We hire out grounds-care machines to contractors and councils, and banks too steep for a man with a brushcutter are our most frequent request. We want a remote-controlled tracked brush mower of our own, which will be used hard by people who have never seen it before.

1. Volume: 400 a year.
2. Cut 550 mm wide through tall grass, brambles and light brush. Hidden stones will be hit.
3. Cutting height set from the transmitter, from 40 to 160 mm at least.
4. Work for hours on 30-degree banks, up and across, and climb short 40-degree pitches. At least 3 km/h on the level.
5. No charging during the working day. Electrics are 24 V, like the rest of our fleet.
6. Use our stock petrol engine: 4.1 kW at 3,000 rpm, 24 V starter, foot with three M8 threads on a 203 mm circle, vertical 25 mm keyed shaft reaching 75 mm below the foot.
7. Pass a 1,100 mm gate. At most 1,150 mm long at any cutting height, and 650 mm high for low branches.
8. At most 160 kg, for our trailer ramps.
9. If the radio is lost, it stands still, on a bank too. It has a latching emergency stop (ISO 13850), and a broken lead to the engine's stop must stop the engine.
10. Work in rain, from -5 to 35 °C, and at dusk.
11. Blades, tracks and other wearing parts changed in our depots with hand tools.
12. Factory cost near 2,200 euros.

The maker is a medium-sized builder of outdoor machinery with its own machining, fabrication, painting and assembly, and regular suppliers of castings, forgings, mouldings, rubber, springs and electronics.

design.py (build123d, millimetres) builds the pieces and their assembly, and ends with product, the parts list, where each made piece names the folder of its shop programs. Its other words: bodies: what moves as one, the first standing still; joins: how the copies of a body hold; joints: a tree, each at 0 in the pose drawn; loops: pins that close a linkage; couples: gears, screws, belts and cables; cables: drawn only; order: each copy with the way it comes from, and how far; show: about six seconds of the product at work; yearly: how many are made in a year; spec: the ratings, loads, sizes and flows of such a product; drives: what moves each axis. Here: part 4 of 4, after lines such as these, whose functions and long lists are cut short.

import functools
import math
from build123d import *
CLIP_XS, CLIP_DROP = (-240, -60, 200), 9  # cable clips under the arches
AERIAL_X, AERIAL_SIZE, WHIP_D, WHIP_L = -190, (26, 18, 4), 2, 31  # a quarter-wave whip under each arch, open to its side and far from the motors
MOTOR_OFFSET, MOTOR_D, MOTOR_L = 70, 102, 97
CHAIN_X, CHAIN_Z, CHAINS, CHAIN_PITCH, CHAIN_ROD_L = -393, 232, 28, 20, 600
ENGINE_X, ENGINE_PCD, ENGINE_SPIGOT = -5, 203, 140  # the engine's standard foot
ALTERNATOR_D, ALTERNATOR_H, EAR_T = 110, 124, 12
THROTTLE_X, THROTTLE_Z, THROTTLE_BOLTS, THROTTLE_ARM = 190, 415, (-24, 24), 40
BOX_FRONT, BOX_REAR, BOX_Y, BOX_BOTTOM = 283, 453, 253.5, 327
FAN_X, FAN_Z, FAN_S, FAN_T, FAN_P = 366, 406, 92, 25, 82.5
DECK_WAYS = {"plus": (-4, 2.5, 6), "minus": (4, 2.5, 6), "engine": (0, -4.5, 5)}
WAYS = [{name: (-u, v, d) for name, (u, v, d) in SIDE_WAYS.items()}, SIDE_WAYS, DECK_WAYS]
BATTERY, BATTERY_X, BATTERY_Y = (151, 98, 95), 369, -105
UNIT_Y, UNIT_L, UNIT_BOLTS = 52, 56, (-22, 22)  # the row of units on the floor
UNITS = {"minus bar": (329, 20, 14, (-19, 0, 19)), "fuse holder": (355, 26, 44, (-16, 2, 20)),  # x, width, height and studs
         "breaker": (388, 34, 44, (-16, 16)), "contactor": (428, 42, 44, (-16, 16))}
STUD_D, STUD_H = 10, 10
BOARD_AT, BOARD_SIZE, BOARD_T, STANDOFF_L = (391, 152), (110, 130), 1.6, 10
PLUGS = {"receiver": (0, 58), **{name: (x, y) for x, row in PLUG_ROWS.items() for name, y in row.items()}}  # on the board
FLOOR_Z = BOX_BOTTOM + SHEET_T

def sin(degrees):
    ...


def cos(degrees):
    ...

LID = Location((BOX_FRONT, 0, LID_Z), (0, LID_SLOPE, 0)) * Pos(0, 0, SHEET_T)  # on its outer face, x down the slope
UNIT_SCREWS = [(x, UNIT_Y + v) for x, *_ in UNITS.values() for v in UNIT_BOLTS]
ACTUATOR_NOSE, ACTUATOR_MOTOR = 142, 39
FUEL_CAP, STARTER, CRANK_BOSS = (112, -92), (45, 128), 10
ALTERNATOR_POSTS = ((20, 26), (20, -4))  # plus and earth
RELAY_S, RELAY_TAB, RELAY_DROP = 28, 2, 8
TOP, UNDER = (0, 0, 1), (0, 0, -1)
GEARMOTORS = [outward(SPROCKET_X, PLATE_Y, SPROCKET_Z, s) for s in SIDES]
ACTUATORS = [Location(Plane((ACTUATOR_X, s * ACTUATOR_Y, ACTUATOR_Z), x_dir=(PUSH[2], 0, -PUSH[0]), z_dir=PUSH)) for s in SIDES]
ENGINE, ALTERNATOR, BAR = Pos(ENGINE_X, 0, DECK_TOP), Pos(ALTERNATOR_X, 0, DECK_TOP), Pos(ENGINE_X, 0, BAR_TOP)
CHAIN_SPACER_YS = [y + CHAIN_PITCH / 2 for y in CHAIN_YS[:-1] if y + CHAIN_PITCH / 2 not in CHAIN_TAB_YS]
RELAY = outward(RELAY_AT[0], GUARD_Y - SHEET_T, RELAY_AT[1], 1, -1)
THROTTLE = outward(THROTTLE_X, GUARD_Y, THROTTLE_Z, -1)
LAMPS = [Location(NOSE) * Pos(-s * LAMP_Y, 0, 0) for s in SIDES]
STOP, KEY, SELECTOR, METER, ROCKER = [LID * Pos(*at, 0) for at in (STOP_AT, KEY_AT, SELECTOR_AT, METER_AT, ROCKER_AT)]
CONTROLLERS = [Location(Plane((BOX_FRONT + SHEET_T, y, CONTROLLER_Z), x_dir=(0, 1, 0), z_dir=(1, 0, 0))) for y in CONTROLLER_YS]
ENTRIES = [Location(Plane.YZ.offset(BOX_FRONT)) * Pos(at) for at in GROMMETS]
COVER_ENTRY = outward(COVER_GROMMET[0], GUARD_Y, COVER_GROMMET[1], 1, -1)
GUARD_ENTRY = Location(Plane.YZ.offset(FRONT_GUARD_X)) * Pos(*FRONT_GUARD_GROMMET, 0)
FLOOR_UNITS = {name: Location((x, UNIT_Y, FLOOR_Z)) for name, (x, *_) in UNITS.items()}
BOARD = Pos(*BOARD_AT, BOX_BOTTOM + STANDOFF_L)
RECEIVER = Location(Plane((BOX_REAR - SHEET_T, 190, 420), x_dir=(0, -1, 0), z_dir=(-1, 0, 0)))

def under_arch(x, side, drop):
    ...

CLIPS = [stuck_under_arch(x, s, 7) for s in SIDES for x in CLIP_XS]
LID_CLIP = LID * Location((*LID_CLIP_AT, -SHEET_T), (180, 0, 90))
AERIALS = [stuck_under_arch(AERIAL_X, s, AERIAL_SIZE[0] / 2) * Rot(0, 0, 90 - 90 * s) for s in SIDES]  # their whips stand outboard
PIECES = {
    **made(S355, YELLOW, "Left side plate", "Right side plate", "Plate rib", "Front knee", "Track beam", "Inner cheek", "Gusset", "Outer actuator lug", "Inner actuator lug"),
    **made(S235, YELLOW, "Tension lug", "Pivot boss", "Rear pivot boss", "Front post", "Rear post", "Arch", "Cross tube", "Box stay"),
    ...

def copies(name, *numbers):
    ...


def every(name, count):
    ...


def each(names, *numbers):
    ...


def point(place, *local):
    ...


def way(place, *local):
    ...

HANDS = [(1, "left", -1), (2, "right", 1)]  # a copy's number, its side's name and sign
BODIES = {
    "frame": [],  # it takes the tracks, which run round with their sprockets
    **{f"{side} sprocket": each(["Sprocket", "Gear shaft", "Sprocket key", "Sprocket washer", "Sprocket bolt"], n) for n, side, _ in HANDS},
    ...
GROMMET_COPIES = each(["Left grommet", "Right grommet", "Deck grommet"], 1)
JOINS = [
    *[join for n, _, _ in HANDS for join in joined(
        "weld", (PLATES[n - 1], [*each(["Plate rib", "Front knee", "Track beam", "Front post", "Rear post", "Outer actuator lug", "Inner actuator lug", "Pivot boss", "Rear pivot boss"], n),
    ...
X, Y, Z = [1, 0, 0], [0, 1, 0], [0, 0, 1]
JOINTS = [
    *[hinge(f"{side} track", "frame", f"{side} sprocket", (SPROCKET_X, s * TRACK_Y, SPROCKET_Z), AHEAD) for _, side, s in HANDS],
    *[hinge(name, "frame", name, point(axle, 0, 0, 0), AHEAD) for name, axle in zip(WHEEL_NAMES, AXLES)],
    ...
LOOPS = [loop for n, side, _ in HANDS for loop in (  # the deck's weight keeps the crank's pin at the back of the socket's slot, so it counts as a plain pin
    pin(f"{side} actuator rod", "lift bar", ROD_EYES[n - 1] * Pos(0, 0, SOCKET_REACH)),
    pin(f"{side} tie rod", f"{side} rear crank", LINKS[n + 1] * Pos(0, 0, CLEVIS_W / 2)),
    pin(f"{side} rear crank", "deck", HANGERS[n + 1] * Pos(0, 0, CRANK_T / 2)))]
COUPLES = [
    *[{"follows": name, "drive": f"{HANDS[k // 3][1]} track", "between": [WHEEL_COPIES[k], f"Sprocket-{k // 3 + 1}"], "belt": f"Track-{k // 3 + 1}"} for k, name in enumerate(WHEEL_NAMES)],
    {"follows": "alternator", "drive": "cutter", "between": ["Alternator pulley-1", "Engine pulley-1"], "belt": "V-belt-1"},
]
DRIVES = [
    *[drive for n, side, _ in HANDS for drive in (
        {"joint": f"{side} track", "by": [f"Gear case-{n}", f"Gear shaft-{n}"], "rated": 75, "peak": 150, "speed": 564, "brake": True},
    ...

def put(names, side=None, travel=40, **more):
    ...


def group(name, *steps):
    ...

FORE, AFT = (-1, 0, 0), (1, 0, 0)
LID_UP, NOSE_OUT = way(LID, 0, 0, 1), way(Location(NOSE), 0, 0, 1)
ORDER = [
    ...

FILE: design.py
    group("deck", put("Deck-1"), put([*every("Deck lug", 4), "Belt lug-1", "Front guard-1", *every("Guard nut", 2)], TOP), put(every("Chain tab", 3), UNDER), put("Deck grommet-3", FORE, 15),
          put(each(["Engine block", "Engine cowl", "Engine covers", "Oil cap", "Crankshaft"], 1), TOP, 120), put(every("Engine bolt", 3), UNDER),
          put(["Alternator-1", "Alternator shaft-1"], TOP, 80), put(every("Neck washer", 2), UNDER), put(every("Alternator bolt", 2), UNDER),
          put(every("Alternator washer", 2), TOP), put(every("Alternator nut", 2), TOP),
          put(["Engine key-1", "Alternator key-1"], AFT, 15), put(["Engine pulley-1", "Alternator pulley-1"], UNDER, 80), put("Pulley washer-1", UNDER), put("Pulley nut-1", UNDER),
          put("V-belt-1", in_place="wound"),  # laid on with the alternator slid forward
          put("Belt nut-1", path=[[5, 0, 0], [0, 0, 40]]), put("Belt bolt-1", AFT, 45),
          put("@cover", TOP, 160), put("Belt tray-1", UNDER, 80), put(every("Guard bolt", 6), UNDER), put("@cutter", UNDER, 60), put("Cutter bolt-1", UNDER, 50),
          put(every("Chain spacer", len(CHAIN_SPACER_YS)), UNDER, 110), put(every("Chain", CHAINS), UNDER, 110), put("Chain rod-1", Y, CHAIN_ROD_L + 20),
          *[put(f"Chain rod {part}-{n}", (0, s, 0)) for part in ("washer", "nut") for n, _, s in HANDS],
          put(every("Flap bolt", 4), FORE, 25), put("Rear flap-1", AFT), put("Flap strip-1", AFT), put(every("Flap nut", 4), AFT)),
    put(every("Drive controller", 2), path=[[8, 0, 0], [0, 0, 190]]), put(copies("Unit screw", 1, 2, 3, 4), FORE, 15),  # while the alternator's cover isn't in front of them
    put("@deck", UNDER, 450),
    *[put(f"Arm bush-{n + k}", path=[[0, 12 * s, 0], [35, 0, 0], [0, -50 * s, 0], last]) for n, _, s in HANDS for k, last in ((0, [0, 0, 330]), (2, [270, 0, 0]))],
    *[step for n, _, s in HANDS for step in (put(copies("Arm bolt", n, n + 2), (0, -s, 0), 32), put(copies("Arm nut", n, n + 2), (0, s, 0), 15))],
    put(every("Track", 2), in_place="wound"),  # levered on with the idlers slid inward, and then tensioned
    *[put(each(["Headlamp", "Headlamp lens"], n), NOSE_OUT) for n, _, _ in HANDS], put(every("Lamp screw", 8), NOSE_OUT), put(GROMMET_COPIES, FORE, 15),
    *[put(copies("Cable clip", 3 * n - 2, 3 * n - 1, 3 * n), (0, s, 0), 220) for n, _, s in HANDS],
    *[step for n, _, s in HANDS for step in (put(each(["Fan frame", "Fan rotor"], n), TOP, 180), put(copies("Fan screw", *range(4 * n - 3, 4 * n + 1)), (0, s, 0), 45),
                                             put(copies("Fan nut", *range(4 * n - 3, 4 * n + 1)), (0, -s, 0), 15))],
    put(each(["Minus bar", "Fuse holder", "Breaker", "Contactor"], 1), TOP, 190), put(every("Unit screw", 4 + len(UNIT_SCREWS))[4:], UNDER, 15),
    put("Control board-1", TOP, 180), put(every("Board screw", 4), TOP), put("Receiver-1", TOP, 100), put("Aerial-1", (0, -1, 0)), put("Aerial-2", Y),
    put("Battery-1", TOP, 190), put("Battery-2", TOP, 190),
    group("strap", put("Battery strap-1"), put(every("Strap nut", 2), TOP, 10)), put("@strap", TOP, 190), put(every("Strap screw", 2), UNDER, 15),
    group("lid", put("Box lid-1"), put(["Stop button body-1", "Stop button head-1"], LID_UP), put(["Main switch body-1", "Main switch knob-1"], LID_UP),
          put(["Selector body-1", "Selector handle-1"], LID_UP), put(each(["Stop button contacts", "Main switch contacts", "Selector contacts"], 1), way(LID, 0, 0, -1)),
          put("Voltmeter-1", LID_UP), put(["Lamp switch housing-1", "Lamp switch rocker-1"], LID_UP), put("Cable clip-7", way(LID, 0, 0, -1))),
    put("@lid", TOP, 90), put(every("Lid screw", 2), AFT), put(every("Corner washer", 2), FORE, 25), *[put(f"Corner bolt-{n}", (0, s, 0), 12) for n, _, s in HANDS],
]


# ---------------------------------------------------------------- cables
def fixed(at, along=None, body="frame"):
    """A station of a cable that has a direction of its own, or that lies on a moving body."""
    return {"at": at, "along": along, "body": body}


def cable(d, finish, first, last, *stations):
    """Leaves its first station along first, and reaches its last along last."""
    stations = [station if isinstance(station, dict) else fixed(station) for station in stations]
    at = [Vector(station["at"]) for station in stations]
    runs = [(b - a).normalized() for a, b in zip(at, at[1:])]
    ways = [first, *[station["along"] or a + b for station, a, b in zip(stations[1:], runs, runs[1:])], last]
    return {"d": d, "finish": finish, "through": [[station["body"], [round(v, 1) for v in p], [round(v, 3) for v in Vector(w).normalized()]] for station, p, w in zip(stations, at, ways)]}


def plug(name, across=0):
    return point(BOARD, PLUGS[name][0], PLUGS[name][1] + across, BOARD_T + 7)


def leaving(n, name, finish, first, last, inside, outside):
    """A cable that leaves the box by its own hole in a grommet."""
    u, v, d = WAYS[n][name]
    return cable(d, finish, first, last, *inside, *[fixed(point(ENTRIES[n], u, v, depth), FORE) for depth in (6, -4)], *outside)


def clipped(side, x, across, down=0):
    clip = CLIPS[3 * (side > 0) + CLIP_XS.index(x)]
    return fixed(point(clip, 0, across, CLIP_DROP + down), way(clip, -1, 0, 0))


def terminal(controller, across):
    return point(CONTROLLERS[controller], across, 48, 11)


def post_of(battery, pole):
    return BATTERY_X - 60, BATTERY_Y + battery * BATTERY[1] / 2 + pole * 35, FLOOR_Z + BATTERY[2] + 5


def stud(name, k, side=0):
    """The top of a floor unit's stud, counted from the left; with side, its flank to the rear (1) or the front (-1)."""
    _, _, height, studs = UNITS[name]
    return point(FLOOR_UNITS[name], side * STUD_D / 2, studs[k], height + (STUD_H / 2 if side else STUD_H))


def on_deck(*points):
    return [fixed(p, body="deck") for p in points]


def by_guard(name):
    """Forward through the front guard's grommet; plus and minus change places there, so that they don't cross."""
    u, v, _ = DECK_WAYS[name]
    return [fixed(point(GUARD_ENTRY, -u, v, depth), FORE, "deck") for depth in (6, -4)]


def to_deck(name, first, last, inside, loop, under_cover):
    """Out of the box, round the loop, and in through the grommet of the alternator cover."""
    u, v, _ = DECK_WAYS[name]
    entry = [fixed(point(COVER_ENTRY, u, v, depth), (0, -1, 0), "deck") for depth in (-4, 6)]
    return leaving(2, name, DARK, first, last, inside, [*loop, *entry, *on_deck(*under_cover)])


def jumper(d, finish, start, end):
    """A straight lead between two neighbours."""
    run = Vector(end) - Vector(start)
    return cable(d, finish, run, run, start, end)


RED, DARK, GREY = "red rubber", "black rubber", "grey plastic"
LEFT = (0, -1, 0)
ALTERNATOR_PLUS, ALTERNATOR_EARTH = [point(ALTERNATOR, u, v, ALTERNATOR_H + STUD_H) for u, v in ALTERNATOR_POSTS]
IN_THE_BOX = {  # the left side's cables cross over the batteries
    "left": {"motor": [terminal(0, -32), (299, 20, 467), (308, -43, 469), (335, -183, 456)],
             "brake": [plug("left brake"), (336, 55, 408), (329, -18, 451), (320, -171, 474)],
             "actuator": [plug("left actuator"), (345, 74, 420), (335, -14, 450), (330, -180, 470)],
             "lamp": [plug("left lamp"), (338, 65, 421), (332, -14, 456), (325, -175, 472)],
             "aerial": [point(RECEIVER, 12, 13, 7), (441, 136, 458), (434, 1, 465), (390, -176, 468), (336, -218, 467)]},
    "right": {"motor": [point(CONTROLLERS[1], 6, 37, 18), *[fixed((302.5 + 30 * sin(a), 200 - 22 * cos(a), 442.7 - 20.7 * cos(a)), (30 * cos(a), 22 * sin(a), 20.7 * sin(a))) for a in (45, 90, 135, 180)]],
              "brake": [plug("right brake"), (342, 205, 440), (320, 212, 469)],
              "actuator": [plug("right actuator"), (353, 204, 432), (324, 222, 465)],
              "lamp": [plug("right lamp"), (343, 206, 452), (325, 216, 472)],
              "aerial": [point(RECEIVER, -12, 13, 7), (424, 211, 456), (378, 225, 463), (320, 229, 466)]},
}


def side_cables(n, side, s):
    """Motor, brake, actuator, lamp and aerial of one side, all through that side's grommet."""
    k, inside, cap = n - 1, IN_THE_BOX[side], point(GEARMOTORS[n - 1], 0, MOTOR_OFFSET + MOTOR_D / 2 + 8, 8 - MOTOR_L)
    return [
        leaving(k, "motor", DARK, TOP if s < 0 else AFT, UNDER, inside["motor"], [(240, s * 222, 477), (192, s * 222, 482), (166, s * 222, 450), cap]),
        leaving(k, "brake", DARK, TOP, UNDER, inside["brake"], [(240, s * 214, 482), (190, s * 214, 484), (165, s * 215, 450), (cap[0], s * 216, cap[2])]),
        leaving(k, "actuator", DARK, TOP, FORE, inside["actuator"], [
            (258, s * 238, 478), (244, s * 274, 496), (222, s * 291, 506), clipped(s, 200, -2.6 * s), *[(x, y + 2.6 * s, z) for x, y, z in (under_arch(120, s, 8), under_arch(30, s, 8))],
            clipped(s, -60, -2.6 * s), (-110, s * 288, 506), (-132, s * 270, 472), (-98, s * 262, 432), (-66, s * 274, 408), (-74, s * 295, 394),
            fixed(point(ACTUATORS[k], ACTUATOR_MOTOR - 8, 0, 4), body=f"{side} actuator")]),
        leaving(k, "lamp", DARK, TOP, NOSE_OUT, inside["lamp"], [
            (254, s * 232, 482), (238, s * 270, 500), (218, s * 286, 509), clipped(s, 200, 2.6 * s), *[(x, y - 2.6 * s, z) for x, y, z in (under_arch(120, s, 8), under_arch(30, s, 8))],
            clipped(s, -60, 2.6 * s), under_arch(-150, s, 9), clipped(s, -240, 0), under_arch(-330, s, 10), (-352, s * 258, 432), (-362, s * 200, 406), (-368, s * 168, 384), point(LAMPS[k], 0, 0, -8)]),
        leaving(k, "aerial", DARK, TOP, way(AERIALS[k], -s, 0, 0), inside["aerial"],
                [(262, s * 240, 471), (252, s * 280, 492), (230, s * 296, 508), clipped(s, 200, 0, -4.4), under_arch(120, s, 3), under_arch(30, s, 3),
                 clipped(s, -60, 0, -4.4), under_arch(-125, s, 3), point(AERIALS[k], s * AERIAL_SIZE[0] / 2, 0, 2)]),
    ]

# Rails
#   24 V: two 12 V 14 Ah batteries in series, on 16 mm2 to the breaker and the fuse holder. Every return has its own lead to the minus bar.
#   24 V deck: behind the 70 A fuse, on 10 mm2. The alternator (28 V, 54 A) stays on the batteries when the breaker trips, and from its terminal the starter draws 50 A for seconds.
#     It carries both tracks up a bank of 30 degrees (49 A) and the board; the batteries add the rest in turns and on short steeper pitches.
#   24 V drives: behind the 100 A breaker and the 200 A contactor, on 16 mm2 to each controller, 42 A rated and 84 A peak each.
#   24 V control: the board, 8 A at most, on 1.5 mm2 behind the fuse holder's 10 A fuse. Two 3 A fuses on the board guard the thin leads:
#     AUX (lamps, fans, voltmeter) behind the main switch, and HOLD (brakes, contactor, relay coils) behind the stop button.
#   5 V, 0.1 A: the board's 0.5 A regulator, good for 72 V, for its processor and the receiver.
# Drivers
#   Track motors: drive controllers 1 and 2, which limit the current and take 1 to 2 ms pulses from the board; two leads of 6 mm2 in a sleeve, through the outer grommets. They have no encoders.
#   Contactor: transistor Q7. The processor opens it on loss of radio or a stop from the transmitter, and closes it only when it is armed again with the sticks at rest.
#   Holding brakes: relay K5, 2 x 0.25 mm2 beside the motor cables. Actuators: reversing relays K1 and K2, 2 x 0.75 mm2 under the arches; their end switches are inside.
#   Headlamps: relay K3, under the arches. Starter solenoid: relay K4, by the engine cable through the third grommet.
#   Ignition: relay K6 holds the ignition relay on the deck open by the same cable. That relay shorts the magneto when it drops, so a broken lead or a loose plug between the box and that relay stops the blades; a break between it and the magneto doesn't.
#   Selector (slow or fast), lamp switch and receiver: inputs of the processor. All of the lid hangs on one loom of 8 cores.
#   Stop button: opens the rail of the contactor and of every relay, so the motors lose power, the brakes close and the engine stops.
# Each cable ends in a ring terminal under a boot, or on the board in a JST plug that fits only the sockets of its own kind of load; neither is drawn
CABLES = [
    cable(7, RED, (1, -0.1, 0.8), (-1, -0.1, -0.8), post_of(-1, 1), *[fixed((354 + 25 * cos(a), BATTERY_Y + 25 * sin(a), 438), (-sin(a), cos(a), 0)) for a in range(-90, 91, 45)], post_of(1, -1)),
    cable(7, RED, (1, 0, 0.8), UNDER, post_of(1, 1), (349, -5, 441), (379, 24, 420), stud("breaker", 0)),
    jumper(7, RED, stud("breaker", 0, -1), stud("fuse holder", 0, 1)),
    jumper(7, RED, stud("breaker", 1, 1), stud("contactor", 1, -1)),
    cable(7, RED, (-0.3, -0.1, 1), UNDER, stud("contactor", 0), (393, 39, 428), (360, 48, 451), (315, 64, 463), terminal(0, 0)),
    cable(7, RED, (-0.3, 0.8, 1), UNDER, stud("contactor", 0), (397, 71, 425), (360, 97, 456), (318, 130, 469), terminal(1, -18)),
    cable(7, DARK, (-0.3, 0.8, 1), UNDER, post_of(-1, -1), (301, -157, 448), (296, -98, 451), (305, -19, 435), (318, 16, 405), stud("minus bar", 0)),
    cable(7, DARK, TOP, UNDER, stud("minus bar", 1), (365, 36, 430), (331, 46, 469), terminal(0, -16)),
    cable(7, DARK, TOP, UNDER, stud("minus bar", 2), (329, 71, 426), (311, 109, 469), terminal(1, -30)),
    cable(3, RED, TOP, UNDER, plug("supply", 6), (417, 104, 384), (384, 87, 402), stud("fuse holder", 2)),
    cable(3, DARK, TOP, LEFT, plug("supply", 2), (414, 108, 372), (359, 103, 365), point(FLOOR_UNITS["minus bar"], 0, 24, 19)),
    cable(3, DARK, TOP, LEFT, plug("contactor"), (433, 117, 372), point(FLOOR_UNITS["contactor"], 0, UNIT_L / 2, 34)),
    # The panel's loom lies in a long loop over the batteries, so that the lid can be laid aside while it is plugged in
    cable(8, DARK, TOP, Y, plug("panel"), (445, 117, 392), (433, 21, 445), (434, -156, 438), (395, -177, 450), (364, -143, 466),
          fixed(point(LID_CLIP, 0, 0, CLIP_DROP), Y), (392, 7, 469), point(STOP, -8, -9.85, -34)),
    jumper(5, DARK, point(STOP, -8, 9.85, -34), point(KEY, -4, -9.85, -34)), jumper(3, DARK, point(KEY, -19, 5, -34), point(SELECTOR, 19, 5, -34)),
    cable(3, DARK, way(LID, -1, 0, 0), LID_UP, point(STOP, -19, 5, -38), (357, 63, 460), point(METER, 0, 0, -20)),
    cable(3, DARK, way(LID, -1, 0, 0), LID_UP, point(STOP, -19, -5, -38), (354, 20, 454), (348, -18, 459), point(ROCKER, 0, 0, -17)),
    cable(2.5, DARK, TOP, LEFT, plug("left fan"), (444, 145, 393), (448, 88, 419), (443, 0, 429), (422, -166, 432), (408, -206, 433), (405, 1.5 + FAN_T - BOX_Y, 433)),
    cable(2.5, DARK, TOP, Y, plug("right fan"), (426, 200, 367), (412, 210, 376), (405, BOX_Y - FAN_T - 1.5, 379)),
    cable(4, GREY, TOP, AFT, plug("receiver"), (398, 200, 390), (413, 193, 411), point(RECEIVER, 0, 0, 15)),
    cable(3, GREY, TOP, UNDER, plug("left controller"), (336, 128, 425), (314, 110, 452), terminal(0, 24)),
    cable(3, GREY, TOP, UNDER, plug("right controller"), (338, 155, 433), (313, 163, 452), terminal(1, -4)),
    *[one for hand in HANDS for one in side_cables(*hand)],
    # To the deck: plus, minus, and solenoid with ignition relay. Each has over 350 between its two grommets, which stand 255 apart at the lowest cut.
    to_deck("plus", TOP, UNDER, [stud("fuse holder", 1), (353, 96, 423), (345, 132, 439), (325, 160, 458)],
            [(240, 176, 490), (200, 188, 529), (160, 186, 514), (157, 182, 456), (180, 178, 411), (211, 152, 410)], [(217, 50, 418), ALTERNATOR_PLUS]),
    to_deck("minus", (0.5, 0.5, 1), UNDER, [stud("minus bar", 2), (337, 104, 394), (343, 143, 433), (323, 170, 460)],
            [(240, 185, 490), (200, 197, 529), (160, 198, 514), (156, 194, 456), (181, 187, 409), (218, 156, 409)], [(220, 29, 422), ALTERNATOR_EARTH]),
    to_deck("engine", TOP, Y, [plug("engine"), (337, 170, 420), (317, 174, 452)],
            [(237, 180, 482), (196, 192, 520), (160, 192, 503), (151, 187, 454), (176, 182, 403), (214, 153, 402)], [(215, 54, 413), (187, 46, 412), point(RELAY, 0, -RELAY_DROP - RELAY_S / 2, RELAY_S)]),
    cable(5, DARK, UNDER, FORE, *on_deck(point(RELAY, 0, -RELAY_DROP - RELAY_S, RELAY_S / 2), (158, 82, 377)), *by_guard("engine"), *on_deck((96, 80, 368), (ENGINE_X + STARTER[0] + 14, 96, 376))),  # solenoid, magneto and its earth
    # Starter's plus and engine's earth: each rises in a bow under the cover, which gives when the alternator is drawn back to tighten the belt
    cable(6, RED, (-1, 0.3, 0.6), FORE, *on_deck(ALTERNATOR_PLUS, (195, 33, 409), (163, 50, 407)), *by_guard("plus"), *on_deck((88, 72, 379), (ENGINE_X + STARTER[0] + 14, 82, 362))),
    cable(6, DARK, (-1, 0.3, 0.6), FORE, *on_deck(ALTERNATOR_EARTH, (192, 8, 408), (162, 36, 406)), *by_guard("minus"), *on_deck((106, 38, 358), (106, 0, 325), (ENGINE_X + 95, -22, 312))),
    # Throttle: a Bowden cable from the lever's bracket to the governor plate, and its wire on to the lever
    cable(5, GREY, FORE, (-1, 0, -0.3), *on_deck(point(THROTTLE, -29, -THROTTLE_ARM, 9), (118, -124, 367), (78, -150, 338), (20, -162, 318), (-58, -160, 312))),
    cable(1.5, "bright steel", AFT, AFT, *on_deck(point(THROTTLE, -15, -THROTTLE_ARM, 9)), fixed(point(THROTTLE, -3, -THROTTLE_ARM, 9), body="throttle lever")),
]


product = {
    "name": "Radio-controlled tracked brush mower, 550 mm cut",
    "yearly": 400,
    "pieces": PIECES,
    "bodies": BODIES,
    "joins": JOINS,
    "joints": JOINTS,
    "loops": LOOPS,
    "couples": COUPLES,
    "drives": DRIVES,
    "cables": CABLES,
    "order": ORDER,
    "show": [
        {"move": {"main switch": 45, "throttle": -20, "cutter": 360}, "seconds": 0.8},
        {"move": {"main switch": 0, "left lift": -36, "right lift": -36, "cutter": 1800}, "light": True, "seconds": 1.6, "steady": True},
        {"move": {"left track": 540, "right track": 540, "cutter": 3600, "left fan": 1800, "right fan": 1800}, "seconds": 1.8, "steady": True},
        {"move": {"left track": 900, "right track": 180, "cutter": 4680}, "seconds": 1.2, "steady": True},
        {"move": {"left lift": 0, "right lift": 0, "cutter": 5760}, "seconds": 1.4},
    ],
    "spec": {"grams": 140000, "volts": 24, "loads": [load for _, side, _ in HANDS for load in ({"joint": f"{side} track", "newton_metres": 75}, {"joint": f"{side} lift", "newtons": 1500})]},
}
